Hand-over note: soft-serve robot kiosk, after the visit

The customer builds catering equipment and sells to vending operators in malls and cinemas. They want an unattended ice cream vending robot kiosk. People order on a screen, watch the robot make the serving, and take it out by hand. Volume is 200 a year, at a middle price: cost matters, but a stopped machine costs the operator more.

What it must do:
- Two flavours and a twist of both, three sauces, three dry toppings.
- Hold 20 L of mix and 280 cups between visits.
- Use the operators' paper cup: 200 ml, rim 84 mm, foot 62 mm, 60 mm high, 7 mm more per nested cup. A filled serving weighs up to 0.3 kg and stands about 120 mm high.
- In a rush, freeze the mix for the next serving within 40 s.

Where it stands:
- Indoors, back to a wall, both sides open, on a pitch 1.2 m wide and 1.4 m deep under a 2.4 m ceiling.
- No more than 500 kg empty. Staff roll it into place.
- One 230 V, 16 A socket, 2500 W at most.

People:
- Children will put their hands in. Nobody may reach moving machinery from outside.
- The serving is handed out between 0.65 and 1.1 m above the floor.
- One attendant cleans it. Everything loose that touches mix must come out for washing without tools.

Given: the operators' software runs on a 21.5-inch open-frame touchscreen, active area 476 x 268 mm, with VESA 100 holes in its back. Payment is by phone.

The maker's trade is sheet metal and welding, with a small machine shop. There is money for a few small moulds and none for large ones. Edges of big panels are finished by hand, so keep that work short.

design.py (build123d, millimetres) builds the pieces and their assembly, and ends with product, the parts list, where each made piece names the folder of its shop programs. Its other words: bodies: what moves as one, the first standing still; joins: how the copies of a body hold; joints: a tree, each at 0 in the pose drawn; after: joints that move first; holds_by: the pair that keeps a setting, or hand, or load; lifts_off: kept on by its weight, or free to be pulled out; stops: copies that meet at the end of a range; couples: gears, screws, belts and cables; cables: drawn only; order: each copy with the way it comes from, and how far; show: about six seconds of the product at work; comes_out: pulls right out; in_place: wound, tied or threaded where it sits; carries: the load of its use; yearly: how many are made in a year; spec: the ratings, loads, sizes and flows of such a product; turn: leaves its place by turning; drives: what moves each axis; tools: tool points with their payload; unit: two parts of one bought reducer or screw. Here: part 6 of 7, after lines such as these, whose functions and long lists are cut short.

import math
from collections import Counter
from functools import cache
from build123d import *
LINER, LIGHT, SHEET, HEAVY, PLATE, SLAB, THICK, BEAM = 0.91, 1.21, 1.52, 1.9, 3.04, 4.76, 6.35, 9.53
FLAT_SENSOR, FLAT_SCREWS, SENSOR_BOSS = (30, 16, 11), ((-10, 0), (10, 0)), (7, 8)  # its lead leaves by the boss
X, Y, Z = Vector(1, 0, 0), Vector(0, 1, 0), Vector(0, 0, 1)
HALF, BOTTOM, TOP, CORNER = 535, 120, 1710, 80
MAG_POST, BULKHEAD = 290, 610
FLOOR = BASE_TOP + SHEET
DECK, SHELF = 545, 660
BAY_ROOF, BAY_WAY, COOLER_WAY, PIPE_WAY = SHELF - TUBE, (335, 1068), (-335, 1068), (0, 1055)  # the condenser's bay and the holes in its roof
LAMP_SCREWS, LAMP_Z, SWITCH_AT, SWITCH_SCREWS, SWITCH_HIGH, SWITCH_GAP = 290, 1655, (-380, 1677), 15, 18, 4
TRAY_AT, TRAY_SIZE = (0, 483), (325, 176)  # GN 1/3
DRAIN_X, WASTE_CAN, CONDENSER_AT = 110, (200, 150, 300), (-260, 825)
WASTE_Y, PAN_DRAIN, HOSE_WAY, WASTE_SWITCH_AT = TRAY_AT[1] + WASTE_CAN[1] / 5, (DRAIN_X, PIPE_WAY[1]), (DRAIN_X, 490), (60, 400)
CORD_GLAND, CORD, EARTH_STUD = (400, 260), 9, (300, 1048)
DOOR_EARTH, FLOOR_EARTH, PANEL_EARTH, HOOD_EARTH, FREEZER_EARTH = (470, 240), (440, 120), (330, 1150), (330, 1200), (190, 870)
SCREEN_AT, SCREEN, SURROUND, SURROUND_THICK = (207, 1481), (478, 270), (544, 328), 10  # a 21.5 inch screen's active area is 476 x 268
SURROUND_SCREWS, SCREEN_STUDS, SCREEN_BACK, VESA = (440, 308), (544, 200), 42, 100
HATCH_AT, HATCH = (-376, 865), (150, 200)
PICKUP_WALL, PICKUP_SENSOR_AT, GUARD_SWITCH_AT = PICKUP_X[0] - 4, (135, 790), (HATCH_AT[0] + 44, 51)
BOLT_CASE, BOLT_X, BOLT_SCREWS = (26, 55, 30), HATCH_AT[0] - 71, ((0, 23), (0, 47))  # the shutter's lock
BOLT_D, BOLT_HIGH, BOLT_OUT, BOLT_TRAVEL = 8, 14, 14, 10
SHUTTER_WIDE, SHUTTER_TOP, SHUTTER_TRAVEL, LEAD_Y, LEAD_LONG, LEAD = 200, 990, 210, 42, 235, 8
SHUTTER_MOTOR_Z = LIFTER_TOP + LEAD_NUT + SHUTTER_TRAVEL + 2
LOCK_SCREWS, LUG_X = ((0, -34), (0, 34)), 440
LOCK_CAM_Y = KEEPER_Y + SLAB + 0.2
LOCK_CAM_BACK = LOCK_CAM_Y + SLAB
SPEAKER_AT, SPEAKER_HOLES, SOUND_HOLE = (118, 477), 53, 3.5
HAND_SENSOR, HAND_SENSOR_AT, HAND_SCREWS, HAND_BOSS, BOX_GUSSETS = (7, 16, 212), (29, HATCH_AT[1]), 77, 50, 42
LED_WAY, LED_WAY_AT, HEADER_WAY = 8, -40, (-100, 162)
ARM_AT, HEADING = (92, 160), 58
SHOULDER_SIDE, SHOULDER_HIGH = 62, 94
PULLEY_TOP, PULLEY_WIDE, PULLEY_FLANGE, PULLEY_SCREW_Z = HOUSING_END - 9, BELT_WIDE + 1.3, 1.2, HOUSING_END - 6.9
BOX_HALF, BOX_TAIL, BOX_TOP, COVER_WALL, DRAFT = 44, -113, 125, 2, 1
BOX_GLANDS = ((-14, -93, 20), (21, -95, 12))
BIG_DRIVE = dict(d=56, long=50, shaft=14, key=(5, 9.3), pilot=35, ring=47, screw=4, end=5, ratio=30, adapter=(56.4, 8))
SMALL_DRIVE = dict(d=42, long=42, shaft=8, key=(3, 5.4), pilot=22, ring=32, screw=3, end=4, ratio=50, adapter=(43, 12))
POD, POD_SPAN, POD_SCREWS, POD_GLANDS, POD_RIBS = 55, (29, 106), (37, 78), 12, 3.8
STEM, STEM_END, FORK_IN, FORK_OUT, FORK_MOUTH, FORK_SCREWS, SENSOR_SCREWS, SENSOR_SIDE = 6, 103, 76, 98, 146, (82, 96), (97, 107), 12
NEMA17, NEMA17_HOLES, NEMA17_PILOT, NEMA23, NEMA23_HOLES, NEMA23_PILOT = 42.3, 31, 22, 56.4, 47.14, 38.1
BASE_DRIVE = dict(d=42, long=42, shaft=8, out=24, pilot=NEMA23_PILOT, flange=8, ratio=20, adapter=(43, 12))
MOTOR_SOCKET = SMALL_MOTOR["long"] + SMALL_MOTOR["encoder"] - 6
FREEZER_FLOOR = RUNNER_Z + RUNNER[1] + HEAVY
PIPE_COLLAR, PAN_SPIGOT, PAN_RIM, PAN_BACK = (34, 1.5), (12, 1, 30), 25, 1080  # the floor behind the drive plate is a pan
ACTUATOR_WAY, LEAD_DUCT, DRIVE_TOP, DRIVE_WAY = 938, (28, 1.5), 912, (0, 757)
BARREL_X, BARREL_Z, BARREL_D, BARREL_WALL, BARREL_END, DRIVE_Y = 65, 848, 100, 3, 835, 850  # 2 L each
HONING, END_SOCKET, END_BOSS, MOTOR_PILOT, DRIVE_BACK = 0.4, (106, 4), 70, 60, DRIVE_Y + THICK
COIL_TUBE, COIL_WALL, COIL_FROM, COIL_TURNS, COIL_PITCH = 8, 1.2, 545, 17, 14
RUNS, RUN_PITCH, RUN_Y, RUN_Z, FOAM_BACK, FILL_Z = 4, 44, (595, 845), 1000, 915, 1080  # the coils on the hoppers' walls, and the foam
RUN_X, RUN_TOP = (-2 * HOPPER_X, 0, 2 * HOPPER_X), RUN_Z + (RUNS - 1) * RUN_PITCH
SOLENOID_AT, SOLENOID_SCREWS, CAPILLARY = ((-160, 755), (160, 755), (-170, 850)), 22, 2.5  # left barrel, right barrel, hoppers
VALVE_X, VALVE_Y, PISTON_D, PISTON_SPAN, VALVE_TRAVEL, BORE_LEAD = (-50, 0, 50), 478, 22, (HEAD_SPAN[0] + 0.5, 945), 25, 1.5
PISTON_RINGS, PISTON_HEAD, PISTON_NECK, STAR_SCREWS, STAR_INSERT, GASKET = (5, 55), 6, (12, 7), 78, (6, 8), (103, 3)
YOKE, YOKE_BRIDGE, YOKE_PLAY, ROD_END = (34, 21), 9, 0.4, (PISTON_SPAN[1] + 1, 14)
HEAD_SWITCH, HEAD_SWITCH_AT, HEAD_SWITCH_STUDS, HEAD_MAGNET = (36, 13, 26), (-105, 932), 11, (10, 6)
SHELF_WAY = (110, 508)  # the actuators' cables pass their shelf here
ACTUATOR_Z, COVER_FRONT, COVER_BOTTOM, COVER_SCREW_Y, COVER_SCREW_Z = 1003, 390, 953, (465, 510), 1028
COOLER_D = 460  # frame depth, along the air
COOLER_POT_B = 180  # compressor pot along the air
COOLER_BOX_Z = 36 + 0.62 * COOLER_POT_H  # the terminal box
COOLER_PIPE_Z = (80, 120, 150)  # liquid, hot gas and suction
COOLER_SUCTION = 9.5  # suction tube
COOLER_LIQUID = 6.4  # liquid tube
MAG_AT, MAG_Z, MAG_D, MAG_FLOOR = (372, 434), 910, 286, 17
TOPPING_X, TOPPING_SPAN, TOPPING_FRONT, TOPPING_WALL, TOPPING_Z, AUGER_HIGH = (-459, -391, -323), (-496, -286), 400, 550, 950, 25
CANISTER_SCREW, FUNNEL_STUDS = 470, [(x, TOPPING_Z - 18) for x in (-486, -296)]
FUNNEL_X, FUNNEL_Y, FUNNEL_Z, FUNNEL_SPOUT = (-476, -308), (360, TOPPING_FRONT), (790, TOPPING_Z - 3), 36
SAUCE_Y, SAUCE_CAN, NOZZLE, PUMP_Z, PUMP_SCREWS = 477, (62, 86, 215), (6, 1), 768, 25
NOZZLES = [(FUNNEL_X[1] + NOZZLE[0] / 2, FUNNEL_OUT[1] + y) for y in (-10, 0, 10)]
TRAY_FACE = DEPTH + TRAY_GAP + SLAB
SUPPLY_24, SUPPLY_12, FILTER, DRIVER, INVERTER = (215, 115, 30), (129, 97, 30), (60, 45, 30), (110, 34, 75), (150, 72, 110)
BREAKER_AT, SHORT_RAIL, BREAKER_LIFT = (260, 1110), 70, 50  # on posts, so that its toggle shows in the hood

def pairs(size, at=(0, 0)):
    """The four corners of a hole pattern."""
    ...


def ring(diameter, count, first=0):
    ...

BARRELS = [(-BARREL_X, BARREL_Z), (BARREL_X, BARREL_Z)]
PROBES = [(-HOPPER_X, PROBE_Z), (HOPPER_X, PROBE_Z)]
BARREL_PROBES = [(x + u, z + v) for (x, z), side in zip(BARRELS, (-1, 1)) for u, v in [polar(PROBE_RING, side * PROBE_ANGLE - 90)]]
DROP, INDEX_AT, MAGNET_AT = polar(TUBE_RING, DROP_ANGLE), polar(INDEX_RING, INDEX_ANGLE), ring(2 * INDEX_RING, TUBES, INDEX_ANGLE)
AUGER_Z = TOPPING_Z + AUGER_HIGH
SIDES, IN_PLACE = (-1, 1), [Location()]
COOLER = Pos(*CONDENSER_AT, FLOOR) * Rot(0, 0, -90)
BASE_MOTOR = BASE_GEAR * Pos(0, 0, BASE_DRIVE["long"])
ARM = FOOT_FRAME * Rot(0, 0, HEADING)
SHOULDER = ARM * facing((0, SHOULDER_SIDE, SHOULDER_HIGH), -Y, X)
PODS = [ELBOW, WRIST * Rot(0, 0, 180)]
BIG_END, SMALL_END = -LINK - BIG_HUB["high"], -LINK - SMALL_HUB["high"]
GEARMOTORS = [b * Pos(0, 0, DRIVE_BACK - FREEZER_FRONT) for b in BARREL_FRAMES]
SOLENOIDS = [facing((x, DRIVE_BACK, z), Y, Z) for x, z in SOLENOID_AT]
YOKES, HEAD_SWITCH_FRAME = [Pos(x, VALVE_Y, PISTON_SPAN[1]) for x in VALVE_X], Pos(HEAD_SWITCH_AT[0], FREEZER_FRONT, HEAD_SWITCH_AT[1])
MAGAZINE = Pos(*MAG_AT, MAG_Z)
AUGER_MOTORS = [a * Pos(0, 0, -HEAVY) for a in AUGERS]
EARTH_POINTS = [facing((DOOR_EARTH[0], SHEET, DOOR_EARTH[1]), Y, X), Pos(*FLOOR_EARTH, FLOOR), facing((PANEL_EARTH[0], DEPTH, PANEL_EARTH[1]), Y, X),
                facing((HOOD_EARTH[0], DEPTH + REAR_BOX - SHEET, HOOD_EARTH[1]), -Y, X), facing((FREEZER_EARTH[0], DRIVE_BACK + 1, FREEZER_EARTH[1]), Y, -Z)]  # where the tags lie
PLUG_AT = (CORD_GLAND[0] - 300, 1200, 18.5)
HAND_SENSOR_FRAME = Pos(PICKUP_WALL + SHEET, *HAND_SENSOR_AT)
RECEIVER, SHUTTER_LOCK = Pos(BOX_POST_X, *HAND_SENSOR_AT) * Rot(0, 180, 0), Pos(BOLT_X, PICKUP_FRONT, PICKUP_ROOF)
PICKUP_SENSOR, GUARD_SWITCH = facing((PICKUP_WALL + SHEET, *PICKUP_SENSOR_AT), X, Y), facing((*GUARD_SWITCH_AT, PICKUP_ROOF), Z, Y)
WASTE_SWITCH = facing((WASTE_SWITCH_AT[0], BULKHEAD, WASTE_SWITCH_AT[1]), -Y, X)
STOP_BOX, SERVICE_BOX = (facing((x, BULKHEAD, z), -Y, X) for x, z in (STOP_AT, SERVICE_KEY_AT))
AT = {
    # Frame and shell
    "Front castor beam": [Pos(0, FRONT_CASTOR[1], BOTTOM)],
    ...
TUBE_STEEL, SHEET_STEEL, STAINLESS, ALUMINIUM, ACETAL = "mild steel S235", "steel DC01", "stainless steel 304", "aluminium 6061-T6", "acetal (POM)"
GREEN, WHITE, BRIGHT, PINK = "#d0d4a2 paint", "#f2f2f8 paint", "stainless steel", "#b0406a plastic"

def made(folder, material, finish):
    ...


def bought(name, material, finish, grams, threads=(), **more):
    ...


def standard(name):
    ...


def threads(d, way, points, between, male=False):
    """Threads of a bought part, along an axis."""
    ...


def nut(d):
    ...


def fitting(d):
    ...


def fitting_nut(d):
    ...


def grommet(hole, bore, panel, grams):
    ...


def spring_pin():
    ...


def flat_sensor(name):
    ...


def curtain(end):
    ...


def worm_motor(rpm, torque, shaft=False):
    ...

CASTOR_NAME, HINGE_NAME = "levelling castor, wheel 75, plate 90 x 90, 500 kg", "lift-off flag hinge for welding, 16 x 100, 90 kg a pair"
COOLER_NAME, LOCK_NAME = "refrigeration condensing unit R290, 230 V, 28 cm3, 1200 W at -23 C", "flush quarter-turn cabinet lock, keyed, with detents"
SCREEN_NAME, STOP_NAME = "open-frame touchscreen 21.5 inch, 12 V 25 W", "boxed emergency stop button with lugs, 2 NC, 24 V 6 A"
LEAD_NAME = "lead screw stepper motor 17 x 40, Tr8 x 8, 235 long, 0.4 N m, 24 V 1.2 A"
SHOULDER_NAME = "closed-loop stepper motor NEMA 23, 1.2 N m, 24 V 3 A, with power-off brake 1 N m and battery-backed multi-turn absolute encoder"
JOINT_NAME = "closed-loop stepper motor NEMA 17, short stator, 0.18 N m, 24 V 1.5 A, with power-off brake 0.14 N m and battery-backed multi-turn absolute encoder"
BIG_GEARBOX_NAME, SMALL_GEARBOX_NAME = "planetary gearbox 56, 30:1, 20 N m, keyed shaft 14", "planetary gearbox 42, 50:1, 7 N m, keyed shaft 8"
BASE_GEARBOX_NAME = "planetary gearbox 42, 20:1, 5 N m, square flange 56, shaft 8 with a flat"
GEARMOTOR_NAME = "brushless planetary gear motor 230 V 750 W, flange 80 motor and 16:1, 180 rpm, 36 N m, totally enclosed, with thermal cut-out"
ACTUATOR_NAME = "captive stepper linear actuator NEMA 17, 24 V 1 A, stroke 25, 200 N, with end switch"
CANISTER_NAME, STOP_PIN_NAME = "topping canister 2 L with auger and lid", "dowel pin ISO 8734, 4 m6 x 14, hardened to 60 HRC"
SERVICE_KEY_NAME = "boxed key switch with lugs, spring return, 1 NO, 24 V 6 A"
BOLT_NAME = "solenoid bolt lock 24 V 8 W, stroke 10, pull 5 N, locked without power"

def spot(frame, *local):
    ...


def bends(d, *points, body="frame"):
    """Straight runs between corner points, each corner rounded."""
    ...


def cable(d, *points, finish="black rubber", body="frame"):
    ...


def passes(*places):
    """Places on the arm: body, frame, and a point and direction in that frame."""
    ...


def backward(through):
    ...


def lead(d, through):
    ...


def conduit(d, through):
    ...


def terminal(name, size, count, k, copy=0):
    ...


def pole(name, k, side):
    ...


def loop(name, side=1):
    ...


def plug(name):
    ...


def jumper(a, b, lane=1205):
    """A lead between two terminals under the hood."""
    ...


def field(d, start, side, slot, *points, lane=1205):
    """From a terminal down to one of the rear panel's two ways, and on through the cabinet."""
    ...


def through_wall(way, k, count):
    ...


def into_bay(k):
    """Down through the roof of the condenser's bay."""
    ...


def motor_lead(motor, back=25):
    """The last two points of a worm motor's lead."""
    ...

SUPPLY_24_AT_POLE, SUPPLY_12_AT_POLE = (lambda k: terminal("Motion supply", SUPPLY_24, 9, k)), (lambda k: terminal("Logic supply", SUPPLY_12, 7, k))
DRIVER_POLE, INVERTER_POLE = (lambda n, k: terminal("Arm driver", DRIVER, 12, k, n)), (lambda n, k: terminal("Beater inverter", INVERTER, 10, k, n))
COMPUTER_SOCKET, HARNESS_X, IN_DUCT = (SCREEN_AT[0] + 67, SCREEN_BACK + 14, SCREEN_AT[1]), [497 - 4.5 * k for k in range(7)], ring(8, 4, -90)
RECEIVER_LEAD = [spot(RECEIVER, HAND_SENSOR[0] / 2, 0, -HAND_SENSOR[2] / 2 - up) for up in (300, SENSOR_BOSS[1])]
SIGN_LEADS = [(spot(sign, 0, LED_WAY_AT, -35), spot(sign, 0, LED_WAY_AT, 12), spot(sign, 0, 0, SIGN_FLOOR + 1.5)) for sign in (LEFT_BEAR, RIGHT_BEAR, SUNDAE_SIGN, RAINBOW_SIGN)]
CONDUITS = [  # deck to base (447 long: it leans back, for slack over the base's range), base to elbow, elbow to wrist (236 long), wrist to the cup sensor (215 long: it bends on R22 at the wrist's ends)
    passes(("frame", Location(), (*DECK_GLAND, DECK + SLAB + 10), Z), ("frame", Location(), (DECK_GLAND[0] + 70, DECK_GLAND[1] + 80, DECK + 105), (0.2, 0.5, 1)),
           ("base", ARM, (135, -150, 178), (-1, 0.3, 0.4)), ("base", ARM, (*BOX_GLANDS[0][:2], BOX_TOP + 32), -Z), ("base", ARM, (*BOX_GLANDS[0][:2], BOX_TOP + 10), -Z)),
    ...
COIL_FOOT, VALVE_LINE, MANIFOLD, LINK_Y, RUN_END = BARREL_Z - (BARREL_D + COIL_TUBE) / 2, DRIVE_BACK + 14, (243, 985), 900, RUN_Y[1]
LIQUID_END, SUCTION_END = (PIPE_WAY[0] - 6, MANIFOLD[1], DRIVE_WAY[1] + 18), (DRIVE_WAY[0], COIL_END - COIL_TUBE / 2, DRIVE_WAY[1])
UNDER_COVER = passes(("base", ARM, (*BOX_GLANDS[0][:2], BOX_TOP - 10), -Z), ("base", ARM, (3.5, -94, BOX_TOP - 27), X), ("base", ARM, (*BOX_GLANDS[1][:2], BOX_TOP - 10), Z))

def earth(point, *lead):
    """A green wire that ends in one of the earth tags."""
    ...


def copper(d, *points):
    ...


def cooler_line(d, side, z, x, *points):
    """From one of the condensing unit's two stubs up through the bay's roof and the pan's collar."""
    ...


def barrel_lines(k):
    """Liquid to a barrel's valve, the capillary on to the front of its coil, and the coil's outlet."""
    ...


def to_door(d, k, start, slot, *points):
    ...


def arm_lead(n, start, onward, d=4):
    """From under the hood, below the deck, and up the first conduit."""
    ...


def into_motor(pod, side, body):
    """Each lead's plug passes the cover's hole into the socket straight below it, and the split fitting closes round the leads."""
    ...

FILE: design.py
# Rails: 230 V 16 A from the plug through the breaker (30 mA trip) and the filter to the terminals, which carry only mains (ways 0 to 8) and earth (9 to 11).
#   Earth goes to a stud of its own on the floor, and to one each on the door, the freezer, the rear panel and the hood.
#   230 V, 13 A in all: condensing unit 5.5 A through the compressor relay; two inverters through the contactor to the beaters' gear motors,
#   each 620 W and 2.7 A from the mains when its barrel is firm (they correct their power factor); both supplies, 2 A.
#   Freezing both barrels takes 1050 + 2 x 620 + 115 = 2405 W at most; while the arm moves, only one barrel is let firm up.
#   24 V 14.6 A from the motion supply, through the contactor: on through the arm contactor to four arm drivers (base 1.5, shoulder 3, elbow and wrist 1.5 A;
#   each also releases its brake and reads its encoder), and through the valve buffer to the control board's power inlet, fused at 6.3 A: three valve actuators
#   and the shutter on its stepper modules; turret, separator, augers, pumps, the shutter's bolt and the arm contactor's coil on its switched outputs; cup sensor and light curtain.
#   24 V past the contactor to the board's logic inlet, fused at 1 A: the contactor's coil, and 5 V 0.5 A for controller, index sensor and separator encoder;
#   and to the freezer module, 1.2 A: compressor relay, three solenoid valves, two hopper and two barrel probes, the hoppers' two level signals, waste switch, pickup sensor and the guard switch's signal.
#   12 V 8.5 A from the logic supply: computer, screen, speaker, lamp and sign lights. RS485 links computer, board, drivers, inverters and freezer module.
#   The safety loops meet on the loop terminals, at 24 V only: each switch's cord takes both decks of its way, and bridges join the ways.
#   The stop button, the head switch and the door switch lie in series with the contactor's coil: each drops every drive, and the arm's four brakes close. With the door open,
#   the service key bridges the door switch, and that alone, while it is held, so that beaters and valves can prime, rinse and drain; the stop button is for that work.
#   The door switch's second contact and the guard switch lie in series with the arm contactor's coil: the arm has no power while door or hatch is open.
#   When the contactor's auxiliary contact opens (stop, either door or power cut), the board shuts the three valves on the buffer's 2 s and drives nothing else.
#   The shutter moves, up or down, only while the light curtain is clear; its stepper's current is set for 30 N, and it homes on the guard switch's signal.
#   The beaters' current tells when the ice cream is firm. In standby, and with the door open, each barrel's valve holds it at 2 to 4 C by its probe.
#   Augers and pumps run by time. No order is taken while a hopper is low, a hopper or barrel is warm, the waste can is full, or a cup stands in the pickup box.
#   The wrist's lead and the cup sensor's are plugged through at the elbow motor's sockets, the sensor's again at the wrist motor's.
# Refrigerant: each barrel, and the three hopper coils in series, has a solenoid valve and a capillary of its own. The suction line is lagged
#   A barrel is firm at -6 C and 26 N m, when its beater puts 490 W into the mix; its wall passes 60 W/K. Both barrels evaporate at -18.5 C and give up 1490 W,
#   against 980 W from the beaters (1357 W at the gear motors' full rating); one alone, at -24.5 C, gives up 1110 W. The 510 to 620 W left freeze a cup of 15 kJ in 30 s or less.
CABLES = [
    # Mains and the wiring under the hood
    field(CORD, pole("Breaker", 0, 1), 1, 10, *into_bay(0), (CORD_GLAND[0], 1050, 420), (CORD_GLAND[0], 1050, CORD_GLAND[1]), (CORD_GLAND[0], 1200, CORD_GLAND[1]), (CORD_GLAND[0], *PLUG_AT[1:]), PLUG_AT, lane=1228),
    {**field(3, pole("Terminals", 11, 1), 1, 8, *into_bay(7), (EARTH_STUD[0] + 50, EARTH_STUD[1], 420), (EARTH_STUD[0] + 50, EARTH_STUD[1], FLOOR + 2.8), (EARTH_STUD[0] + 22, EARTH_STUD[1], FLOOR + 2.8)), "finish": "green plastic"},
    {**field(3, pole("Terminals", 11, -1), 1, 8.5, *earth(EARTH_POINTS[4], (300, 1075, 820), (260, 1098, 800), (FREEZER_EARTH[0], 1098, 800), spot(EARTH_POINTS[4], 70, 0, 2.8))), "finish": "green plastic"},
    *[cable(3, *earth(point, pole("Terminals", 9, side), spot(AT["Terminals"][0], 26, 23 * side, 92), (372, TRAY_FACE + 92, 1060 + 8 * side)), finish="green plastic") for point, side in zip(EARTH_POINTS[2:4], SIDES)],
    {"d": 3, "finish": "green plastic", "through": passes(("frame", EARTH_POINTS[1], (22, 0, 2.8), X), ("frame", EARTH_POINTS[1], (42, -15, 130), Z), ("frame", EARTH_POINTS[1], (45, -65, 110), (0, -1, -1)), ("door", EARTH_POINTS[0], (38, 0, 20), -Z), ("door", EARTH_POINTS[0], (22, 0, 2.8), -X))},
    jumper(pole("Breaker", 1, -1), terminal("Mains filter", FILTER, 5, 4), 1228), jumper(terminal("Mains filter", FILTER, 5, 0), pole("Terminals", 4, -1), 1211),
    jumper(pole("Terminals", 0, -1), SUPPLY_24_AT_POLE(8), 1199), jumper(pole("Terminals", 2, -1), SUPPLY_12_AT_POLE(0), 1199),
    jumper(pole("Terminals", 8, 1), pole("Contactor", 0, 1)), jumper(pole("Terminals", 6, -1), pole("Compressor relay", 0, -1), 1217),
    *[jumper(pole("Contactor", n, -1), INVERTER_POLE(n, 9), 1234) for n in range(2)],
    jumper(SUPPLY_24_AT_POLE(2), pole("Contactor", 3, 1), 1223), jumper(pole("Contactor", 3, -1), pole("Arm contactor", 0, 1), 1229), jumper(pole("Arm contactor", 0, -1), DRIVER_POLE(3, 11), 1217),
    jumper(pole("Contactor", 3, -1), pole("Valve buffer", 0, 1), 1235), jumper(pole("Valve buffer", 1, -1), plug("supply"), 1199), jumper(pole("Contactor", 2, -1), plug("drive power"), 1205),
    jumper(SUPPLY_24_AT_POLE(3), pole("Freezer module", 0, -1), 1211), jumper(INVERTER_POLE(1, 5), pole("Freezer module", 1, -1), 1234),
    jumper(plug("arm contactor"), loop("guard switch", -1), 1229), jumper(loop("arm coil"), pole("Arm contactor", 2, 1), 1211), jumper(loop("guard signal"), pole("Freezer module", 9, 1), 1199),
    jumper(SUPPLY_24_AT_POLE(4), plug("logic supply"), 1195), jumper(loop("door switch", -1), plug("door"), 1211),
    *[jumper(DRIVER_POLE(n + 1, 10), DRIVER_POLE(n, 11)) for n in range(3)], *[jumper(DRIVER_POLE(n + 1, 7), DRIVER_POLE(n, 8)) for n in range(3)],
    jumper(plug("drive bus"), DRIVER_POLE(3, 8)), jumper(DRIVER_POLE(0, 6), INVERTER_POLE(0, 7), 1234), jumper(INVERTER_POLE(0, 6), INVERTER_POLE(1, 6), 1234),
    jumper(pole("Freezer module", 9, -1), pole("Compressor relay", 1, -1), 1205), jumper(plug("contactor"), loop("stop", -1), 1223), jumper(loop("coil"), pole("Contactor", 2, 1), 1199),
    # Arm
    field(4, DRIVER_POLE(0, 0), 1, 9, *into_bay(6), *through_wall(3, 4, 5), (330, 230, 470), (300, ARM_AT[1], DECK - 12), spot(BASE_MOTOR, POD_GLANDS, 0, MOTOR_SOCKET + 27), spot(BASE_MOTOR, POD_GLANDS, 0, MOTOR_SOCKET), lane=1233),
    *[conduit(d, run) for d, run in zip((21, 13, 13, 9), CONDUITS)],
    arm_lead(0, DRIVER_POLE(1, 0), bends(6, spot(ARM, *BOX_GLANDS[0][:2], BOX_TOP), spot(ARM, -12, -96, SHOULDER_HIGH), spot(SHOULDER, -4, 0, 131), body="base"), 6),
    *[arm_lead(n, start, UNDER_COVER + CONDUITS[1] + into_motor(PODS[0], -1, "shoulder")) for n, start in ((1, DRIVER_POLE(2, 0)), (2, DRIVER_POLE(3, 0)))],
    arm_lead(3, plug("cup"), UNDER_COVER + CONDUITS[1] + into_motor(PODS[0], -1, "shoulder")),
    lead(4, backward(into_motor(PODS[0], 1, "shoulder")) + CONDUITS[2] + into_motor(PODS[1], 1, "elbow")),
    lead(4, backward(into_motor(PODS[1], -1, "elbow")) + CONDUITS[3]),
    # Freezer
    *[field(6, INVERTER_POLE(n, 0), 0, 9 + n, (-270, 1096, 900 + 10 * n), (x, 1096, 900 + 10 * n), (x, 1096, BARREL_Z), spot(GEARMOTORS[n], 0, 0, 200), lane=1233) for n, (x, _) in enumerate(BARRELS)],
    field(4, pole("Compressor relay", 0, 1), 0, 8, (*COOLER_WAY, BAY_ROOF + 90), (*COOLER_WAY, BAY_ROOF - 70), (-60, CONDENSER_AT[1], BAY_ROOF - 70), (-60, CONDENSER_AT[1], FLOOR + COOLER_BOX_Z), spot(COOLER, 0, COOLER_POT_B + 198 - COOLER_D / 2, COOLER_BOX_Z)),
    *[field(4, plug(f"valve {k + 1}"), 1, k + 1, (270, 1096, 935 + 6 * k), (u, 1096, ACTUATOR_WAY + v), (u, SHELF_WAY[1], ACTUATOR_WAY + v), (SHELF_WAY[0] + u, SHELF_WAY[1] + v, 945), (SHELF_WAY[0] + u, SHELF_WAY[1] + v, ACTUATOR_Z + 100 + 6 * k),
            (x, VALVE_Y, ACTUATOR_Z + 100 + 6 * k), (x, VALVE_Y, ACTUATOR_Z + 64)) for k, (x, (u, v)) in enumerate(zip(VALVE_X, IN_DUCT))],
    *[field(4, loop("head switch"), 1, -5, (270, 1096, 929), (u, 1096, ACTUATOR_WAY + v), (u, 505, ACTUATOR_WAY + v), spot(HEAD_SWITCH_FRAME, 55, -18, 6), spot(HEAD_SWITCH_FRAME, 42, -HEAD_SWITCH[1] / 2, 6),
            spot(HEAD_SWITCH_FRAME, HEAD_SWITCH[0] / 2 + SENSOR_BOSS[1], -HEAD_SWITCH[1] / 2, 6)) for u, v in IN_DUCT[3:]],
    *[field(4, pole("Freezer module", 7 + k, 1), k, -5 - k, (SIDES[k] * 270, 1096, z), (x, 1096, z), (x, DRIVE_BACK + 20, z)) for k, (x, z) in enumerate(BARREL_PROBES)],
    *[field(4, pole("Freezer module", k, 1), k, k - 1, (SIDES[k] * 270, 1096, z), (x, 1096, z), (x, FOAM_BACK + 25, z)) for k, (x, z) in enumerate(PROBES)],
    *[field(4, pole("Freezer module", 2 + k, 1), 0, slot, (-270, 1096, z + 46 + 6 * (k == 1)), (x, 1096, z + 46 + 6 * (k == 1)), spot(SOLENOIDS[k], 46, 0, 50), spot(SOLENOIDS[k], 15, 0, 50))
      for k, ((x, z), slot) in enumerate(zip(SOLENOID_AT, (7, -2, -3)))],
    field(4, pole("Freezer module", 5, 1), 1, -2, *into_bay(1), spot(WASTE_SWITCH, 0, 0, -100), spot(WASTE_SWITCH, 0, 0, -SENSOR_BOSS[1])),
    cooler_line(COOLER_LIQUID, -1, COOLER_PIPE_Z[0], LIQUID_END[0], (LIQUID_END[0], PIPE_WAY[1], LIQUID_END[2]), LIQUID_END),
    cooler_line(COOLER_SUCTION, 1, COOLER_PIPE_Z[2], 5, (5, PIPE_WAY[1], DRIVE_WAY[1]), (DRIVE_WAY[0], 960, DRIVE_WAY[1]), SUCTION_END),
    *barrel_lines(0), *barrel_lines(1),
    copper(6, *[(-MANIFOLD[0], y, z) for y, z in ((930, SOLENOID_AT[0][1]), (930, SOLENOID_AT[2][1]), (VALVE_LINE, SOLENOID_AT[2][1]))], spot(SOLENOIDS[2], 0, -32, 14)),
    copper(CAPILLARY, spot(SOLENOIDS[2], 0, 32, 14), spot(SOLENOIDS[2], 0, 49, 14), (-140, 960, 870), (RUN_X[0], 960, RUN_TOP), (RUN_X[0], RUN_END, RUN_TOP)),
    *[copper(COIL_TUBE, (a, RUN_END, z), (a, LINK_Y, z), (b, LINK_Y, z), (b, RUN_END, z)) for a, b, z in zip(RUN_X, RUN_X[1:], (RUN_Z, RUN_TOP))],
    copper(COIL_TUBE, (RUN_X[2], RUN_END, RUN_Z), (RUN_X[2], 1010, RUN_Z), (RUN_X[2], 1010, DRIVE_WAY[1]), (3, 1010, DRIVE_WAY[1])),
    cable(14, (*PAN_DRAIN, FREEZER_FLOOR - PAN_SPIGOT[2]), (*PAN_DRAIN, BAY_ROOF - 70), (HOSE_WAY[0], 740, HOSE_WAY[1]), (HOSE_WAY[0], WASTE_Y + WASTE_CAN[1] / 5, HOSE_WAY[1]),
          (HOSE_WAY[0], WASTE_Y + WASTE_CAN[1] / 5, HOSE_WAY[1] - 100), finish="white plastic"),
    cable(10, (DRAIN_X, TRAY_AT[1], DECK - 45), (DRAIN_X, TRAY_AT[1], FLOOR + WASTE_CAN[2] - 40), finish="white plastic"),
    # Magazine, toppings and sauces
    field(4, plug("turret"), 1, 7, (440, 1000, 880), *through_wall(1, 0, 4), (470, 560, 770), (470, 500, 770), (484, 498, 832), *motor_lead(AT["Turret motor"][0], 20)),
    *[field(4, plug(name), 1, 11 - 5.5 * k, (430, 1000, 870 - 6 * k), *through_wall(1, 2 + k, 4), (436 - 6 * k, 560, 795), (436 - 6 * k, 503, 795), *motor_lead(AT["Separator motor"][0]))
      for k, name in enumerate(("separator", "separator count"))],
    field(4, plug("turret index"), 1, 1.5, (440, 1000, 890), *through_wall(1, 1, 4), (460, 560, 765), (460, 400, 765), spot(MAGAZINE, *INDEX_AT, -110), spot(MAGAZINE, *INDEX_AT, -14)),
    *[field(4, plug(f"auger {k + 1}"), 0, k, (-391, 1000, 1100 + 8 * k), *through_wall(2, k, 5), (x + 28, 597, AUGER_Z + 95), (x + 28, 597, AUGER_Z - 108), (x, 568.4, AUGER_Z - 120), motor_lead(motor)[1])
      for k, (x, motor) in enumerate(zip(TOPPING_X, AUGER_MOTORS))],
    *[field(4, plug(f"pump {k + 1}"), 0, 3 + k, (x, 1000, PUMP_Z), (x, BULKHEAD + 42, PUMP_Z)) for k, x in enumerate(TOPPING_X)],
    field(4, loop("stop"), 0, 6, (-380, 1000, 1090), *through_wall(2, 3, 5), spot(STOP_BOX, 64, -220, 22), spot(STOP_BOX, 64, -22, 22), spot(STOP_BOX, 34, -22, 22)),

    field(4, loop("service key"), 0, -4, (-372, 1000, 1084), *through_wall(2, 4, 5), spot(SERVICE_BOX, 0, -34, 22)),
    *[cable(5, (x, SAUCE_Y - SAUCE_CAN[1] / 5, DECK + 10), (x, SAUCE_Y - SAUCE_CAN[1] / 5, 790), (x - 9, 540, 790), (x - 9, 560, 715), (x - 9, BULKHEAD - 13, 715), (x - 9, BULKHEAD - 13, PUMP_Z - 26), finish="white plastic") for x in TOPPING_X],
    *[cable(5, (x + 9, BULKHEAD - 13, PUMP_Z - 26), (x + 9, BULKHEAD - 13, 705), (x + 9, 545, 705), (x + 9, 530, 805), (-268, 430, 815 + 7 * k), (-268, y, 845), (nozzle, y, 845), (nozzle, y, FUNNEL_Z[0] + 18), finish="white plastic")
      for k, (x, (nozzle, y)) in enumerate(zip(TOPPING_X, NOZZLES))],
    # Lights and door
    field(4, SUPPLY_12_AT_POLE(5), 1, -1, (440, 990, 1560), *through_wall(0, 7, 9), (440, 400, LAMP_Z), (440, 240, LAMP_Z), (330, 240, LAMP_Z), (LAMP_SCREWS - 10, MAG_POST - 16, LAMP_Z), lane=1193),
    *[cable(4, (10 - LAMP_SCREWS, MAG_POST - 16, LAMP_Z + 4 * k - 4), (-330, 230, LAMP_Z), (HEADER_WAY[0] + u, HEADER_WAY[1] + v, LAMP_Z), (HEADER_WAY[0] + u, HEADER_WAY[1] + v, TOP + 60), *tail, finish="white plastic")
      for k, (tail, (u, v)) in enumerate(zip(SIGN_LEADS, ring(6, 3)))],
    field(4, loop("door switch"), 1, 3.5, (430, 980, 1560), *through_wall(0, 8, 9), (-440, 400, 1600), (-440, 120, LAMP_Z), (-440, 30, LAMP_Z), (SWITCH_AT[0], 30, LAMP_Z), (SWITCH_AT[0], 46, SWITCH_AT[1] - 11)),
    to_door(6, 0, SUPPLY_12_AT_POLE(6), 6.5, (440, 56, 1510), (330, 56, COMPUTER_SOCKET[2] + 20), (*COMPUTER_SOCKET[:2], COMPUTER_SOCKET[2] + 20)),
    to_door(4, 1, plug("computer bus"), 2.5, (440, 56, 1500), (330, 56, COMPUTER_SOCKET[2] + 8), (*COMPUTER_SOCKET[:2], COMPUTER_SOCKET[2] + 8)),
    to_door(4, 2, plug("shutter"), 0.5, (440, 50, 1560), (-300, 50, 1560), (-300, LEAD_Y, SHUTTER_MOTOR_Z + 34.5), (HATCH_AT[0] + 15, LEAD_Y, SHUTTER_MOTOR_Z + 34.5)),
    to_door(4, 3, plug("hand"), 4.5, (440, 50, 1570), (-290, 50, 1570), (-290, 40, 1330), *RECEIVER_LEAD),
    cable(4, *RECEIVER_LEAD[::-1], (-506, 36, RECEIVER_LEAD[0][2]), spot(HAND_SENSOR_FRAME, -47.5, 0, HAND_BOSS), spot(HAND_SENSOR_FRAME, -SENSOR_BOSS[1], 0, HAND_BOSS), body="door"),
    to_door(4, 6, plug("shutter bolt"), 7.5, (440, 50, 1590), (BOLT_X, 50, 1590), *[spot(SHUTTER_LOCK, 0, BOLT_CASE[1] + y, BOLT_HIGH + z) for y, z in ((35, 110), (35, 0), (-6, 0))]),
    to_door(4, 4, pole("Freezer module", 6, 1), -3, (440, 50, 1580), (-506, 46, 1580), (-506, 46, PICKUP_SENSOR_AT[1]), (-485, 46, PICKUP_SENSOR_AT[1]), spot(PICKUP_SENSOR, 0, 0, -34.5), spot(PICKUP_SENSOR, 0, 0, -SENSOR_BOSS[1])),
    to_door(4, 5, loop("guard switch"), -4, (440, 50, 1550), (-262, 50, 1550), spot(GUARD_SWITCH, 53, -70, 5.5), spot(GUARD_SWITCH, 53, 0, 5.5), spot(GUARD_SWITCH, 23, 0, 5.5)),
    cable(5, (*COMPUTER_SOCKET[:2], COMPUTER_SOCKET[2] - 4), (352, 56, COMPUTER_SOCKET[2] - 4), (352, 56, 1300), (352, 30, 1300), (352, 30, SCREEN_AT[1] - 147), body="door"),
    cable(4, (*COMPUTER_SOCKET[:2], COMPUTER_SOCKET[2] - 14), (380, 56, COMPUTER_SOCKET[2] - 14), (496, 40, 1300), (496, 40, 420), (SPEAKER_AT[0], 50, SPEAKER_AT[1]), (SPEAKER_AT[0], SHEET + 33, SPEAKER_AT[1]), body="door"),
    cable(4, (*COMPUTER_SOCKET[:2], COMPUTER_SOCKET[2] - 22), (374, 56, COMPUTER_SOCKET[2] - 22), (490, 40, 1296), (490, 40, 300), *SIGN_LEADS[3], body="door"),
]

product = {
    "name": "Soft-serve ice cream robot kiosk",
    "yearly": 200,
    "pieces": {
        # Frame and shell
        "Front castor beam": made("front_castor_beam", TUBE_STEEL, WHITE),
        "Rear castor beam": made("rear_castor_beam", TUBE_STEEL, WHITE),
        "Base side": made("base_side", TUBE_STEEL, WHITE),
        "Base rail": made("base_rail", TUBE_STEEL, WHITE),
        "Floor": made("floor", SHEET_STEEL, WHITE),
        "Post": made("post", TUBE_STEEL, WHITE),
        "Rear post": made("rear_post", TUBE_STEEL, WHITE),
        "Cross rail": made("cross_rail", TUBE_STEEL, WHITE),
        "Deck": made("deck", SHEET_STEEL, WHITE),
        "Arm pad": made("arm_pad", TUBE_STEEL, WHITE),
        "Gland plate": made("gland_plate", TUBE_STEEL, WHITE),
        "Front side rail": made("front_side_rail", TUBE_STEEL, WHITE),
        "Middle side rail": made("middle_side_rail", TUBE_STEEL, WHITE),
        "Rear side rail": made("rear_side_rail", TUBE_STEEL, WHITE),
        "Rail cleat": made("rail_cleat", TUBE_STEEL, WHITE),
        "Freezer rail": made("freezer_rail", TUBE_STEEL, WHITE),
        "Wall band": made("wall_band", TUBE_STEEL, WHITE),
        "Bulkhead": made("bulkhead", SHEET_STEEL, WHITE),
        "Bay roof": made("bay_roof", SHEET_STEEL, WHITE),
        "Liner": made("liner", SHEET_STEEL, WHITE),
        "Roof rib": made("roof_rib", SHEET_STEEL, WHITE),
        "Left shell": made("left_shell", SHEET_STEEL, GREEN),
        "Right shell": made("right_shell", SHEET_STEEL, GREEN),
        "Air duct": made("air_duct", SHEET_STEEL, WHITE),
        "Upper gusset": made("upper_gusset", SHEET_STEEL, WHITE),
        "Lower gusset": made("lower_gusset", TUBE_STEEL, WHITE),
        "Rear gusset": made("rear_gusset", TUBE_STEEL, WHITE),
        "Lock keeper": made("lock_keeper", TUBE_STEEL, WHITE),
        "Topping cheek": made("topping_cheek", SHEET_STEEL, WHITE),
        "Topping shelf": made("topping_shelf", SHEET_STEEL, WHITE),
        "Auger wall": made("auger_wall", SHEET_STEEL, WHITE),
        "Hinge pad": made("hinge_pad", TUBE_STEEL, GREEN),
        "Hinge pin half": bought(HINGE_NAME, TUBE_STEEL, GREEN, 125),
        "Castor plate": bought(CASTOR_NAME, TUBE_STEEL, "zinc steel", 520),
        "Castor fork": bought(CASTOR_NAME, "aluminium A380", "#8a8a8c paint", 700),
        "Castor wheel": bought(CASTOR_NAME, "PA6", "black plastic", 210),
        "Castor bolt, thread lock": standard("ISO4017 M8x16"),
        "Floor stud": {"bought": "STUD M6x12"},
        "Cooler frame": bought(COOLER_NAME, "steel DC01", "black paint", 12850),
        "Cooler fan": bought(COOLER_NAME, "aluminium 5052-H32", "aluminium", 152),
        "Compressor": bought(COOLER_NAME, "steel DC01", "black paint", 17500),
        "Cooler pipes": bought(COOLER_NAME, "copper", "copper", 498),
        "Cooler nut": nut(6),
        "Air filter": bought("washable mesh air filter 392 x 314 x 7 with grip", "PP", "black plastic", 210),
        "Earth stud": {"bought": "STUD M6x12", "finish": GREEN},
        "Freezer earth stud": bought("weld stud M6 x 12, ISO 13918 PT, stainless A2", STAINLESS, BRIGHT, 2.5, threads(6, Z, [(0, 0)], (1, 12), True)),
        "Earth tag": bought("ring terminal M6 for 2.5 mm2, protective earth", "copper", "tin", 2),
        "Earth nut": nut(6),
        "Waste can": bought("canister 8 L", "HDPE", "white plastic", 380),
        "Waste switch": flat_sensor("capacitive level switch 24 V, flat, range 20 mm"),
        "Waste switch screw": standard("ISO7380 M3x6"),
        "Drip tray": bought("drip tray GN 1/3 x 40 with drain", STAINLESS, BRIGHT, 620),
        "Lamp": bought("LED light bar 12 V 8 W", "PC", "white plastic", 190),
        "Lamp screw": standard("ISO7380 M3x6"),
        "Door switch": bought("inductive safety door switch 24 V, range 20 mm, with safety and signal contacts", "PA6", "black plastic", 30),
        "Door switch screw": standard("ISO7380 M3x6"),
        "Stop box": bought(STOP_NAME, "PC", "yellow plastic", 130),
        "Stop head": bought(STOP_NAME, "PA6", "red plastic", 30),
        "Service box": bought(SERVICE_KEY_NAME, "PC", "grey plastic", 130),
        "Service key": bought(SERVICE_KEY_NAME, "zinc", "chrome", 55),
        "Stop box screw": standard("TAPPING 4.2x13"),
        # Header
        "Header stud": {"bought": "STUD M6x12"},
        "Header angle": made("header_angle", "aluminium 6063-T6", "aluminium"),
        "Header nut": nut(6),
        "Header board": made("header_board", "acrylic", "#b4cde6 plastic"),
        "Header screw": standard("ISO4762 M4x12"),
        "Left bear body": made("left_bear_body", "acrylic", PINK),
        "Right bear body": made("right_bear_body", "acrylic", PINK),
        "Sundae body": made("sundae_body", "acrylic", PINK),
        "Left bear face": made("bear_face", "acrylic", "#faf0c8 plastic"),
        "Right bear face": made("bear_face", "acrylic", "#fbf0f4 plastic"),
        "Sundae face": made("sundae_face", "acrylic", "#f6d8ea plastic"),
        "Long plaque": made("long_plaque", "acrylic", "#f8d0f0 plastic"),
        "Short plaque": made("short_plaque", "acrylic", "#f8d0f0 plastic"),
        "LED panel": bought("LED backlight module 12 V 1.5 W, self-adhesive", "aluminium 5052-H32", "white plastic", 16),
        # Door
        "Door face": made("door_face", SHEET_STEEL, GREEN),
        "Door rim": made("door_rim", SHEET_STEEL, WHITE),
        "Top ledge": made("top_ledge", SHEET_STEEL, WHITE),
        "Side ledge": made("side_ledge", SHEET_STEEL, WHITE),
        "Bottom ledge": made("bottom_ledge", SHEET_STEEL, WHITE),
        "Door seal": bought("self-adhesive soft foam strip 15 x 10, 5.2 m", "foam", "#f2f2f8 plastic", 30),
        "Door stile": made("door_stile", TUBE_STEEL, WHITE),
        "Door stiffener": made("door_stiffener", TUBE_STEEL, WHITE),
        "Door lug": made("door_lug", TUBE_STEEL, WHITE),
        "Switch target": made("switch_target", SHEET_STEEL, WHITE),
        "Hinge socket half": bought(HINGE_NAME, TUBE_STEEL, WHITE, 90),
        "Shutter bracket": made("shutter_bracket", SHEET_STEEL, WHITE),
        "Bead stud": {"bought": "STUD M4x30", "finish": GREEN},
        "Hatch stud": {"bought": "STUD M4x30", "finish": GREEN},
        "Screen stud": {"bought": "STUD M4x15", "finish": GREEN},
        "Speaker stud": {"bought": "STUD M4x15", "finish": GREEN},
        "Window reveal": made("window_reveal", "acrylic", "#f2f2f8 plastic"),
        "Window": bought("toughened glass 694 x 694 x 5", "glass", "clear", 6020),
        "Window gasket": bought("glazing U-channel for 5 mm glass, silicone, 2.8 m", "silicone", "#f2f2f8 plastic", 250),
        "Glazing bead": made("glazing_bead", "PVC", "#f2f2f8 plastic"),
        "Bead nut": nut(4),
        "Screen surround": made("screen_surround", "acrylic", "#e4e6ec plastic"),
        "Surround screw": standard("ISO7380 M3x6"),
        "Screen case": bought(SCREEN_NAME, "steel DC01", "black paint", 3600, threads(4, Y, pairs((VESA, VESA)), (SCREEN_BACK, SCREEN_BACK - 7))),
        "Screen glass": bought(SCREEN_NAME, "glass", "#8fcbe8 plastic", 1500),
        "Screen gasket": bought("self-adhesive soft foam tape 6 x 1.5, 1.6 m", "foam", "black rubber", 1),
        "Screen nut": nut(4),
        "Computer": bought("fanless Android computer 12 V 12 W with 4G, RS485 and audio", "aluminium 6063-T6", "black paint", 520),
        "Computer screw": standard("ISO4762 M4x8"),
        "Speaker": bought("loudspeaker 66 mm, 8 ohm 5 W", "steel DC01", "black paint", 130),
        "Speaker nut": nut(4),
        "Lock body": bought(LOCK_NAME, "zinc", "chrome", 210, threads(20, Z, [(0, 0)], (0, 18), True) + threads(4, Z, LOCK_SCREWS, (0, -8))),
        "Lock spindle": bought(LOCK_NAME, "zinc", "chrome", 70, threads(5, Z, [(0, 0)], (LOCK_CAM_BACK - 0.3, LOCK_CAM_Y - 10))),
        "Lock nut": bought("panel nut M20 x 1.5", "brass C360", "nickel", 13, threads(20, Z, [(0, 0)], (0, 5))),
        "Lock body screw, thread lock": standard("ISO7380 M4x8"),
        "Lock cam": made("lock_cam", TUBE_STEEL, "zinc steel"),
        "Cam washer": bought("shaft end washer M5, 20 x 3, zinc steel", TUBE_STEEL, "zinc steel", 6.9),
        "Lock screw, thread lock": standard("ISO7380 M5x12"),
        "Hatch plate": made("hatch_plate", ACETAL, "#f2f2f8 plastic"),
        "Pickup box": made("pickup_box", STAINLESS, BRIGHT),
        "Box post": made("box_post", STAINLESS, BRIGHT),
        "Box roof": made("box_roof", STAINLESS, BRIGHT),
        "Box gusset": made("box_gusset", STAINLESS, BRIGHT),
        "Wing guide": made("wing_guide", STAINLESS, BRIGHT),
        "Hand sensor": curtain("sender"),
        "Hand sensor screw": standard("ISO7380 M3x6"),
        "Hand receiver": curtain("receiver"),
        "Receiver screw": standard("ISO7380 M3x8"),
        "Pickup sensor": flat_sensor("photoelectric sensor 24 V, flat, diffuse, 100 mm"),
        "Guard switch": flat_sensor("inductive safety switch 24 V, flat, range 8 mm, with safety and signal contacts"),  # sure to 4.5 on stainless; the shutter's tab stands 2.8 off
        "Box sensor screw": standard("ISO7380 M3x6"),
        "Shutter lock": bought(BOLT_NAME, "steel DC01", "zinc steel", 150, threads(3, Z, BOLT_SCREWS, (0, 5.5))),
        "Shutter bolt": bought(BOLT_NAME, STAINLESS, BRIGHT, 18),
        "Box roof screw, thread lock": standard("ISO7380 M3x8"),
        "Shutter": made("shutter", STAINLESS, BRIGHT),
        "Shutter wing": made("shutter_wing", STAINLESS, BRIGHT),
        "Wing edge": bought("soft edge profile 12 high, self-adhesive, food grade, 118 long", "rubber EPDM", "black rubber", 10),
        "Shutter edge": bought("soft edge profile, self-adhesive, food grade, 152 long", "rubber EPDM", "black rubber", 8),
        "Shutter guide": made("shutter_guide", ACETAL, "#f2f2f8 plastic"),
        "Hatch nut": nut(4),
        "Shutter motor": bought(LEAD_NAME, "steel C45", "black paint", 260, threads(3, Z, pairs((NEMA17_HOLES, NEMA17_HOLES)), (0, 5.5))),
        "Lead screw": bought(LEAD_NAME, STAINLESS, BRIGHT, 90),
        "Lead nut": bought(LEAD_NAME, "brass C360", "brass", 13, threads(3, Z, ring(16, 4), (0, 4.5))),
        "Lifter": made("lifter", STAINLESS, BRIGHT),
        "Shutter motor screw, thread lock": standard("ISO4762 M3x8"),
        "Lead nut screw, thread lock": standard("ISO7380 M3x6"),
        "Rainbow body": made("rainbow_body", "acrylic", PINK),
        "Rainbow face": made("rainbow_face", "acrylic", "#e6dff4 plastic"),
        "Rainbow screw": standard("ISO7380 M4x10"),
        # Arm: base axis
        "Foot": made("foot", ALUMINIUM, WHITE),
        "Foot screw, thread lock": standard("ISO4762 M5x10"),
        "Bearing housing": made("bearing_housing", ALUMINIUM, "aluminium"),
        "Housing screw, thread lock": standard("ISO7380 M4x16"),
        "Base stop pin": bought(STOP_PIN_NAME, "bearing steel 100Cr6", "steel", 1.4),
        "Bearing outer ring": {"bought": "BEARING 6005"},
        "Bearing inner ring": {"bought": "BEARING 6005"},
        "Spindle": made("spindle", "steel C45", "blackened steel"),
        "Bearing spacer": made("bearing_spacer", ALUMINIUM, "aluminium"),
        "Key": bought("parallel key DIN6885 A 8 x 7 x 16, steel C45", "steel C45", "steel", 6),
        "Big pulley": bought("timing pulley HTD 3M, 80 teeth, 15 mm belt, bore 25, keyway", "aluminium 6061-T6", "aluminium", 215),
        "Spindle washer": bought("shaft end washer M6, 30 x 4, zinc steel", TUBE_STEEL, "zinc steel", 21),
        "Spindle screw, thread lock": standard("ISO4762 M6x16"),
        "Motor plate": made("motor_plate", ALUMINIUM, "aluminium"),
        "Motor plate screw, thread lock": standard("ISO7380 M4x12"),
        "Base gearbox": bought(BASE_GEARBOX_NAME, "steel C45", "steel", 330, threads(5, Z, pairs((NEMA23_HOLES, NEMA23_HOLES)), (0, BASE_DRIVE["flange"])) + threads(3, Z, pairs((NEMA17_HOLES, NEMA17_HOLES)), (42, 30))),
        "Base sun": bought(BASE_GEARBOX_NAME, "steel C45", "steel", 8),
        "Base output": bought(BASE_GEARBOX_NAME, "steel C45", "steel", 95),
        "Base gearbox screw, thread lock": standard("ISO7380 M5x12"),
        "Base motor": bought(JOINT_NAME, "steel C45", "black paint", 290),
        "Base rotor": bought(JOINT_NAME, "steel C45", "steel", 45),
        "Base motor screw, thread lock": standard("ISO4762 M3x50"),
        "Small pulley": bought("timing pulley HTD 3M, 24 teeth, 15 mm belt, bore 8", "aluminium 6061-T6", "aluminium", 20, threads(4, X, [(0, PULLEY_SCREW_Z)], (4, 9))),
        "Pulley set screw, thread lock": standard("ISO4026 M4x5"),
        "Belt": bought("toothed belt HTD 3M, pitch 3, 312 x 15", "rubber CR", "black rubber", 11),
        "Belt guard": made("belt_guard", "galvanised steel DX51D", "zinc steel"),
        "Guard screw": standard("ISO7380 M4x8"),
        "Turntable": made("turntable", ALUMINIUM, WHITE),
        "Turntable screw, thread lock": standard("ISO4762 M4x20"),
        "Table pin": spring_pin(),
        "Deck fitting": fitting(20),
        # Arm: shoulder
        "Shoulder plate": made("shoulder_plate", ALUMINIUM, WHITE),
        "Shoulder plate screw, thread lock": standard("ISO4762 M4x16"),
        "Shoulder gearbox": bought(BIG_GEARBOX_NAME, "steel C45", "steel", 470, threads(4, Z, ring(BIG_DRIVE["ring"], 4), (0, 10)) + threads(5, Z, pairs((NEMA23_HOLES, NEMA23_HOLES)), (50, 42))),
        "Shoulder sun": bought(BIG_GEARBOX_NAME, "steel C45", "steel", 15),
        "Shoulder motor": bought(SHOULDER_NAME, "steel C45", "black paint", 900),
        "Shoulder rotor": bought(SHOULDER_NAME, "steel C45", "steel", 265),
        "Shoulder motor screw, thread lock": standard("ISO4762 M5x12"),
        "Shoulder output": bought(BIG_GEARBOX_NAME, "steel C45", "steel", 310, threads(5, Z, [(0, 0)], (BIG_END + 1, BIG_END + 12))),
        "Shoulder gearbox screw, thread lock": standard("ISO4762 M4x12"),
        "Stop pin": bought(STOP_PIN_NAME, "bearing steel 100Cr6", "steel", 1.4),
        "Base cover": made("base_cover", "ABS", "#f2f2f8 plastic"),
        "Base cover screw": standard("ISO7380 M3x8"),
        "Base cover fitting": fitting(20),
        "Small fitting": fitting(12),
        "Fitting nut": fitting_nut(20),
        "Small fitting nut": fitting_nut(12),
        "Upper link": made("upper_link", ALUMINIUM, WHITE),
        "Shoulder hub": made("shoulder_hub", ALUMINIUM, WHITE),
        "Shoulder hub screw, thread lock": standard("ISO4762 M4x20"),
        "Hub pin": spring_pin(),
        "Shoulder washer": bought("shaft end washer M5, 20 x 3, zinc steel", TUBE_STEEL, "zinc steel", 6.9),
        "Shoulder end screw, thread lock": standard("ISO4762 M5x12"),
        # Arm: elbow and wrist
        "Joint gearbox": bought(SMALL_GEARBOX_NAME, "steel C45", WHITE, 230, threads(3, Z, ring(SMALL_DRIVE["ring"], 4), (0, 7.5)) + threads(3, Z, pairs((NEMA17_HOLES, NEMA17_HOLES)), (42, 30)) + threads(3, Y, [(0, POD_SCREWS[0])], (21.5, NEMA17 / 2 - 6))),
        "Joint sun": bought(SMALL_GEARBOX_NAME, "steel C45", "steel", 8),
        "Joint motor": bought(JOINT_NAME, "steel C45", "black paint", 290, threads(3, Y, [(0, POD_SCREWS[1] - SMALL_DRIVE["long"])], (NEMA17 / 2, NEMA17 / 2 - 6))),
        "Joint rotor": bought(JOINT_NAME, "steel C45", "steel", 45),
        "Tie screw, thread lock": standard("ISO4762 M3x50"),
        "Joint output": bought(SMALL_GEARBOX_NAME, "steel C45", "steel", 90, threads(4, Z, [(0, 0)], (SMALL_END + 1, SMALL_END + 12))),
        "Joint gearbox screw, thread lock": standard("ISO4762 M3x10"),
        "Motor cover": made("motor_cover", "ABS", "#f2f2f8 plastic"),
        "Motor cover screw": standard("ISO4762 M3x10"),
        "Joint hub": made("joint_hub", ALUMINIUM, WHITE),
        "Joint hub screw, thread lock": standard("ISO4762 M3x16"),
        "Joint washer": bought("shaft end washer M4, 12 x 2.5, zinc steel", TUBE_STEEL, "zinc steel", 1.9),
        "Joint end screw, thread lock": standard("ISO4762 M4x12"),
        "Forearm": made("forearm", ALUMINIUM, WHITE),
        "Wrist link": made("wrist_link", ALUMINIUM, WHITE),
        "Cup fork": made("cup_fork", ALUMINIUM, WHITE),
        "Fork screw, thread lock": standard("ISO4762 M3x10"),
        "Cup sensor": bought("photoelectric sensor 24 V, diffuse, 50 mm", "PBT-GF30", "#f2f2f8 plastic", 12, threads(3, Z, [(x - sum(SENSOR_SCREWS) / 2, 0) for x in SENSOR_SCREWS], (0, -6))),
        "Sensor screw": standard("ISO4762 M3x10"),
        # Freezer
        "Freezer plate": made("freezer_plate", STAINLESS, BRIGHT),
        "Plinth strip": made("plinth_strip", STAINLESS, BRIGHT),
        "Runner": made("runner", STAINLESS, BRIGHT),
        "Freezer floor": made("freezer_floor", STAINLESS, BRIGHT),
        "Pan rim": made("pan_rim", STAINLESS, BRIGHT),
        "Pipe collar": made("pipe_collar", STAINLESS, BRIGHT),
        "Pan spigot": made("pan_spigot", STAINLESS, BRIGHT),
        "Freezer post": made("freezer_post", STAINLESS, "black paint"),
        "Freezer front": made("freezer_front", STAINLESS, BRIGHT),
        "Freezer side": made("freezer_side", STAINLESS, BRIGHT),
        "Freezer top": made("freezer_top", STAINLESS, BRIGHT),
        "Drive plate": made("drive_plate", STAINLESS, BRIGHT),
        "Foam wall": made("foam_wall", STAINLESS, BRIGHT),
        "Lead duct": made("lead_duct", STAINLESS, BRIGHT),
        "Barrel": made("barrel", STAINLESS, BRIGHT),
        "Barrel end": made("barrel_end", STAINLESS, BRIGHT),
        "Probe block": made("probe_block", STAINLESS, BRIGHT),
        "Barrel probe": bought("screw-in temperature probe NTC 10k, 6 x 55, M8", STAINLESS, BRIGHT, 20, threads(8, Z, [(0, 0)], (0, -THICK), True)),
        "Shaft seal": bought("bellows face seal for a beater shaft 16, free length 22, food grade", "rubber FKM", "black rubber", 12),
        "Evaporator coil": made("evaporator_coil", "copper", "copper"),
        "Insulation": bought("two-part polyurethane foam, 35 kg/m3, poured into the cold box", "foam", "black rubber", 1550),
        "Left hopper trough": made("left_hopper_trough", STAINLESS, BRIGHT),
        "Right hopper trough": made("right_hopper_trough", STAINLESS, BRIGHT),
        "Hopper side": made("hopper_side", STAINLESS, BRIGHT),
        "Feed neck": made("feed_neck", STAINLESS, BRIGHT),
        "Feed tube": made("feed_tube", STAINLESS, BRIGHT),
        "Feed ring": {"bought": "ORING 17x2"},
        "Hopper coil": made("hopper_coil", "copper", "copper"),
        "Hopper probe": bought("mix level probe 24 V with NTC 10k, in a weld-in sleeve 12", STAINLESS, BRIGHT, 75),
        "Solenoid valve": bought("refrigerant solenoid valve for R290, 24 V 8 W, 6 mm solder ends, with bracket", "brass C360", "brass", 260),
        "Solenoid screw": standard("ISO7380 M4x8"),
        "Hopper lid": made("hopper_lid", STAINLESS, BRIGHT),
        "Lid liner": made("lid_liner", STAINLESS, BRIGHT),
        "Lid stud": bought("weld stud M5 x 12, ISO 13918 PT, stainless A2", STAINLESS, BRIGHT, 1.8, threads(5, Z, [(0, 0)], (1, 12), True)),
        "Lid knob": bought("fluted knob 25, M5 threaded bush", "PA6-GF30", "black plastic", 8, threads(5, Z, [(0, 0)], (0, 13))),
        "Actuator shelf": made("actuator_shelf", STAINLESS, BRIGHT),
        "Door stud": bought("weld stud M8 x 35, ISO 13918 PT, stainless A2", STAINLESS, BRIGHT, 12, threads(8, Z, [(0, 0)], (2, 35), True)),
        "Head switch stud": bought("weld stud M4 x 20, ISO 13918 PT, stainless A2", STAINLESS, BRIGHT, 1.8, threads(4, Z, [(0, 0)], (1, 20), True)),
        "Head switch": bought("coded magnetic safety switch 24 V 0.4 A, sealed, makes within 8 mm", "PBT-GF30", "grey plastic", 20),
        "Head switch nut, thread lock": standard("ISO4032 M4"),
        "Gear motor": bought(GEARMOTOR_NAME, "aluminium A380", "grey paint", 9500),
        "Gear motor output": bought(GEARMOTOR_NAME, "steel C45", "steel", 350),
        "Gear motor screw, thread lock": standard("ISO4762 M6x16"),
        "Beater shaft": made("beater_shaft", STAINLESS, BRIGHT),
        "Beater collar": made("beater_collar", STAINLESS, BRIGHT),
        "Flight": made("flight", STAINLESS, BRIGHT),
        "Blade bar": made("blade_bar", STAINLESS, BRIGHT),
        "Scraper": made("scraper", ACETAL, "white plastic"),
        "Dispensing door": made("dispensing_door", "acrylic", "clear"),
        "Head magnet": bought("coded magnet for a safety switch, sealed, 10 x 6", "PBT-GF30", "grey plastic", 2),
        "Front bush": bought("flanged plain bearing 12 x 14 x 12, food grade", ACETAL, "white plastic", 0.9),
        "Door gasket": {"bought": "ORING 103x3"},
        "Hand nut": bought("fluted hand nut 36, M8, stainless", STAINLESS, BRIGHT, 105, threads(8, Z, [(0, 0)], (0, 20))),
        "Piston": made("piston", ACETAL, "white plastic"),
        "Twist piston": made("twist_piston", ACETAL, "white plastic"),
        "Piston ring": {"bought": "ORING 18x2"},
        "Twist seal": bought("H-shaped seal for a soft-serve twist piston, rings 18 x 2, 25 apart, food grade", "silicone", "#f2f2f8 plastic", 0.6),
        "Star plate": made("star_plate", STAINLESS, BRIGHT),
        "Star plate insert": bought("knurled threaded insert M4, 6 x 8, stainless, for bonding into plastic", STAINLESS, BRIGHT, 1, threads(4, Z, [(0, 0)], (0, STAR_INSERT[1]))),
        "Star plate screw": bought("knurled hand screw M4 x 8, stainless", STAINLESS, BRIGHT, 8.7, threads(4, Z, [(0, 0)], (0, -8), True)),
        "Valve actuator": bought(ACTUATOR_NAME, "steel C45", "black paint", 360, threads(3, Z, pairs((NEMA17_HOLES, NEMA17_HOLES)), (0, 5.5))),
        "Actuator rod": bought(ACTUATOR_NAME, STAINLESS, BRIGHT, 25, threads(4, Z, [(0, 0)], (sum(ROD_END) - ACTUATOR_Z, ROD_END[0] - ACTUATOR_Z), True)),
        "Valve yoke": made("valve_yoke", STAINLESS, BRIGHT),
        "Yoke nut, thread lock": standard("ISO4032 M4"),
        "Actuator screw, thread lock": standard("ISO4762 M3x8"),
        "Head cover": made("head_cover", STAINLESS, BRIGHT),
        "Head cover screw": standard("ISO7380 M3x6"),
        "Freezer bolt": standard("ISO4762 M6x16"),
        "Freezer nut": nut(6),
        # Cup magazine
        "Magazine bracket": made("magazine_bracket", STAINLESS, BRIGHT),
        "Bracket screw": standard("TAPPING 4.2x13"),
        "Turret motor": worm_motor(10, 3.5),
        "Turret shaft": worm_motor(10, 3.5, True),
        "Turret motor screw": standard("ISO7380 M4x8"),
        "Turret hub": made("turret_hub", ALUMINIUM, "aluminium"),
        "Turret pin": spring_pin(),
        "Hub set screw, thread lock": standard("ISO4026 M4x10"),
        "Magazine base": made("magazine_base", ACETAL, "black plastic"),
        "Magazine base screw": standard("ISO7380 M4x12"),
        "Turret plate": made("turret_plate", "acrylic", "black plastic"),
        "Index magnet": {"bought": "MAGNET 6x8"},
        "Index sensor": bought("Hall sensor 5 V, threaded barrel M6 x 30", "brass C360", "nickel", 6, threads(6, Z, [(0, 0)], (-14, MAG_FLOOR - 0.5), True)),
        "Index sensor nut": nut(6),
        "Turret top plate": made("turret_top_plate", "acrylic", "clear"),
        "Cup tube": made("cup_tube", "acrylic", "clear"),
        "Short cup stack": bought("paper cups 200 ml, stack of 24", "card", "#86b4e8 plastic", 120, prop=True),
        "Tall cup stack": bought("paper cups 200 ml, stack of 38", "card", "#86b4e8 plastic", 190, prop=True),
        "Cup nest": bought("paper cups 200 ml, stack of 7", "card", "#86b4e8 plastic", 35, prop=True),
        "Separator floor": made("separator_floor", "PA12", "grey plastic"),
        "Separator housing": made("separator_housing", "PA12", "grey plastic"),
        "Ring gear": made("ring_gear", "PA12", "white plastic"),
        "Separator cam": made("separator_cam", "PA12", "white plastic"),
        "Separator pinion": made("separator_pinion", "PA12", "white plastic"),
        "Separator motor": worm_motor(60, 1),
        "Separator shaft": worm_motor(60, 1, True),
        "Separator motor screw": standard("ISO7380 M4x8"),
        "Separator screw": standard("ISO4762 M4x65"),
        # Toppings and sauces
        "Canister": bought(CANISTER_NAME, "PC", "clear", 300, threads(5, Z, [(0, CANISTER_SCREW - TOPPING_WALL)], (-AUGER_HIGH, -18))),
        "Canister lid": bought(CANISTER_NAME, "PC", "clear", 33),
        "Auger": bought(CANISTER_NAME, ACETAL, "white plastic", 28),
        "Canister screw": standard("ISO7380 M5x8"),
        "Auger motor": worm_motor(60, 1),
        "Auger shaft": worm_motor(60, 1, True),
        "Auger motor screw": standard("ISO7380 M4x8"),
        "Funnel stud": {"bought": "STUD M4x15"},
        "Funnel back": made("funnel_back", STAINLESS, BRIGHT),
        "Funnel front": made("funnel_front", STAINLESS, BRIGHT),
        "Funnel slide": made("funnel_slide", STAINLESS, BRIGHT),
        "Funnel nut": standard("DIN466 M4"),
        "Nozzle": made("nozzle", STAINLESS, BRIGHT),
        "Sauce can": bought("sauce bottle 1 L", "HDPE", "white plastic", 85),
        "Sauce pump": bought("peristaltic pump 24 V 5 W, 100 ml/min", "PC", "white plastic", 110),
        "Pump screw": standard("TAPPING 4.2x13"),
        # Rear panel and electrics
        "Plate grommet": grommet(20, 15, 3, 2.2),
        "Roof grommet": grommet(20, 15, 1.5, 1.9),
        "Sheet grommet": grommet(20, 15, 1.5, 1.9),
        "Roof plug": bought("blind rubber grommet for a 20 mm hole, 1.5 mm panel", "rubber", "black rubber", 2.5, flexible=True),
        "Bulkhead grommet": grommet(30, 24, 1.5, 3.6),
        "Harness grommet": grommet(50, 42, 1.5, 7.5),
        "Rear panel": made("rear_panel", SHEET_STEEL, GREEN),
        "Rear panel screw": standard("TAPPING 4.2x13"),
        "Service cover": made("service_cover", "galvanised steel DX51D", "zinc steel"),
        "Service cover screw": standard("TAPPING 4.2x13"),
        "Bay cover": made("bay_cover", "galvanised steel DX51D", "zinc steel"),
        "Bay cover screw": standard("TAPPING 4.2x13"),
        "Mains plug": bought("European mains plug CEE 7/7, 16 A, moulded on its cord 3 x 1.5 mm2", "PVC", "black plastic", 60),
        "Cord gland": bought("cable gland M20 x 1.5, cable 7 to 13 mm, nylon, with cord grip", "PA6", "black plastic", 14, threads(20, Z, [(0, 0)], (0, -7), True)),
        "Tray stud": {"bought": "STUD M6x15"},
        "Tray washer": standard("ISO7089 M6"),
        "Electrical tray": made("electrical_tray", "aluminium 5052-H32", "aluminium"),
        "Tray nut": nut(6),
        "Motion supply": bought("enclosed power supply 230 V to 24 V 350 W", "aluminium 5052-H32", "aluminium", 760),
        "Logic supply": bought("enclosed power supply 230 V to 12 V 100 W", "aluminium 5052-H32", "aluminium", 340),
        "Mains filter": bought("mains filter 250 V 16 A", "steel DC01", "nickel", 180),
        "Arm driver": bought("closed-loop stepper driver 24 V 5 A with brake output, RS485", "aluminium 6063-T6", "black paint", 260),
        "Beater inverter": bought("brushless motor inverter 230 V 750 W with power factor correction, RS485", "PC-ABS V0", "grey plastic", 900),
        "Unit screw": standard("ISO7380 M4x8"),
        "DIN rail": bought("DIN rail 35 x 7.5, 360 long", "galvanised steel DX51D", "zinc steel", 166),
        "Breaker post": bought("hexagon standoff M4 x 50, male and female", "brass C360", "nickel", 17, threads(4, Z, [(0, 0)], (0, -5), True) + threads(4, Z, [(0, 0)], (BREAKER_LIFT, BREAKER_LIFT - 8))),
        "Breaker rail": bought("DIN rail 35 x 7.5, 70 long", "galvanised steel DX51D", "zinc steel", 32),
        "Breaker rail screw": standard("ISO7380 M4x8"),
        "Breaker": bought("main switch and circuit breaker 230 V 16 A with 30 mA residual-current trip, rail clip", "PA6 V0", "white plastic", 200),
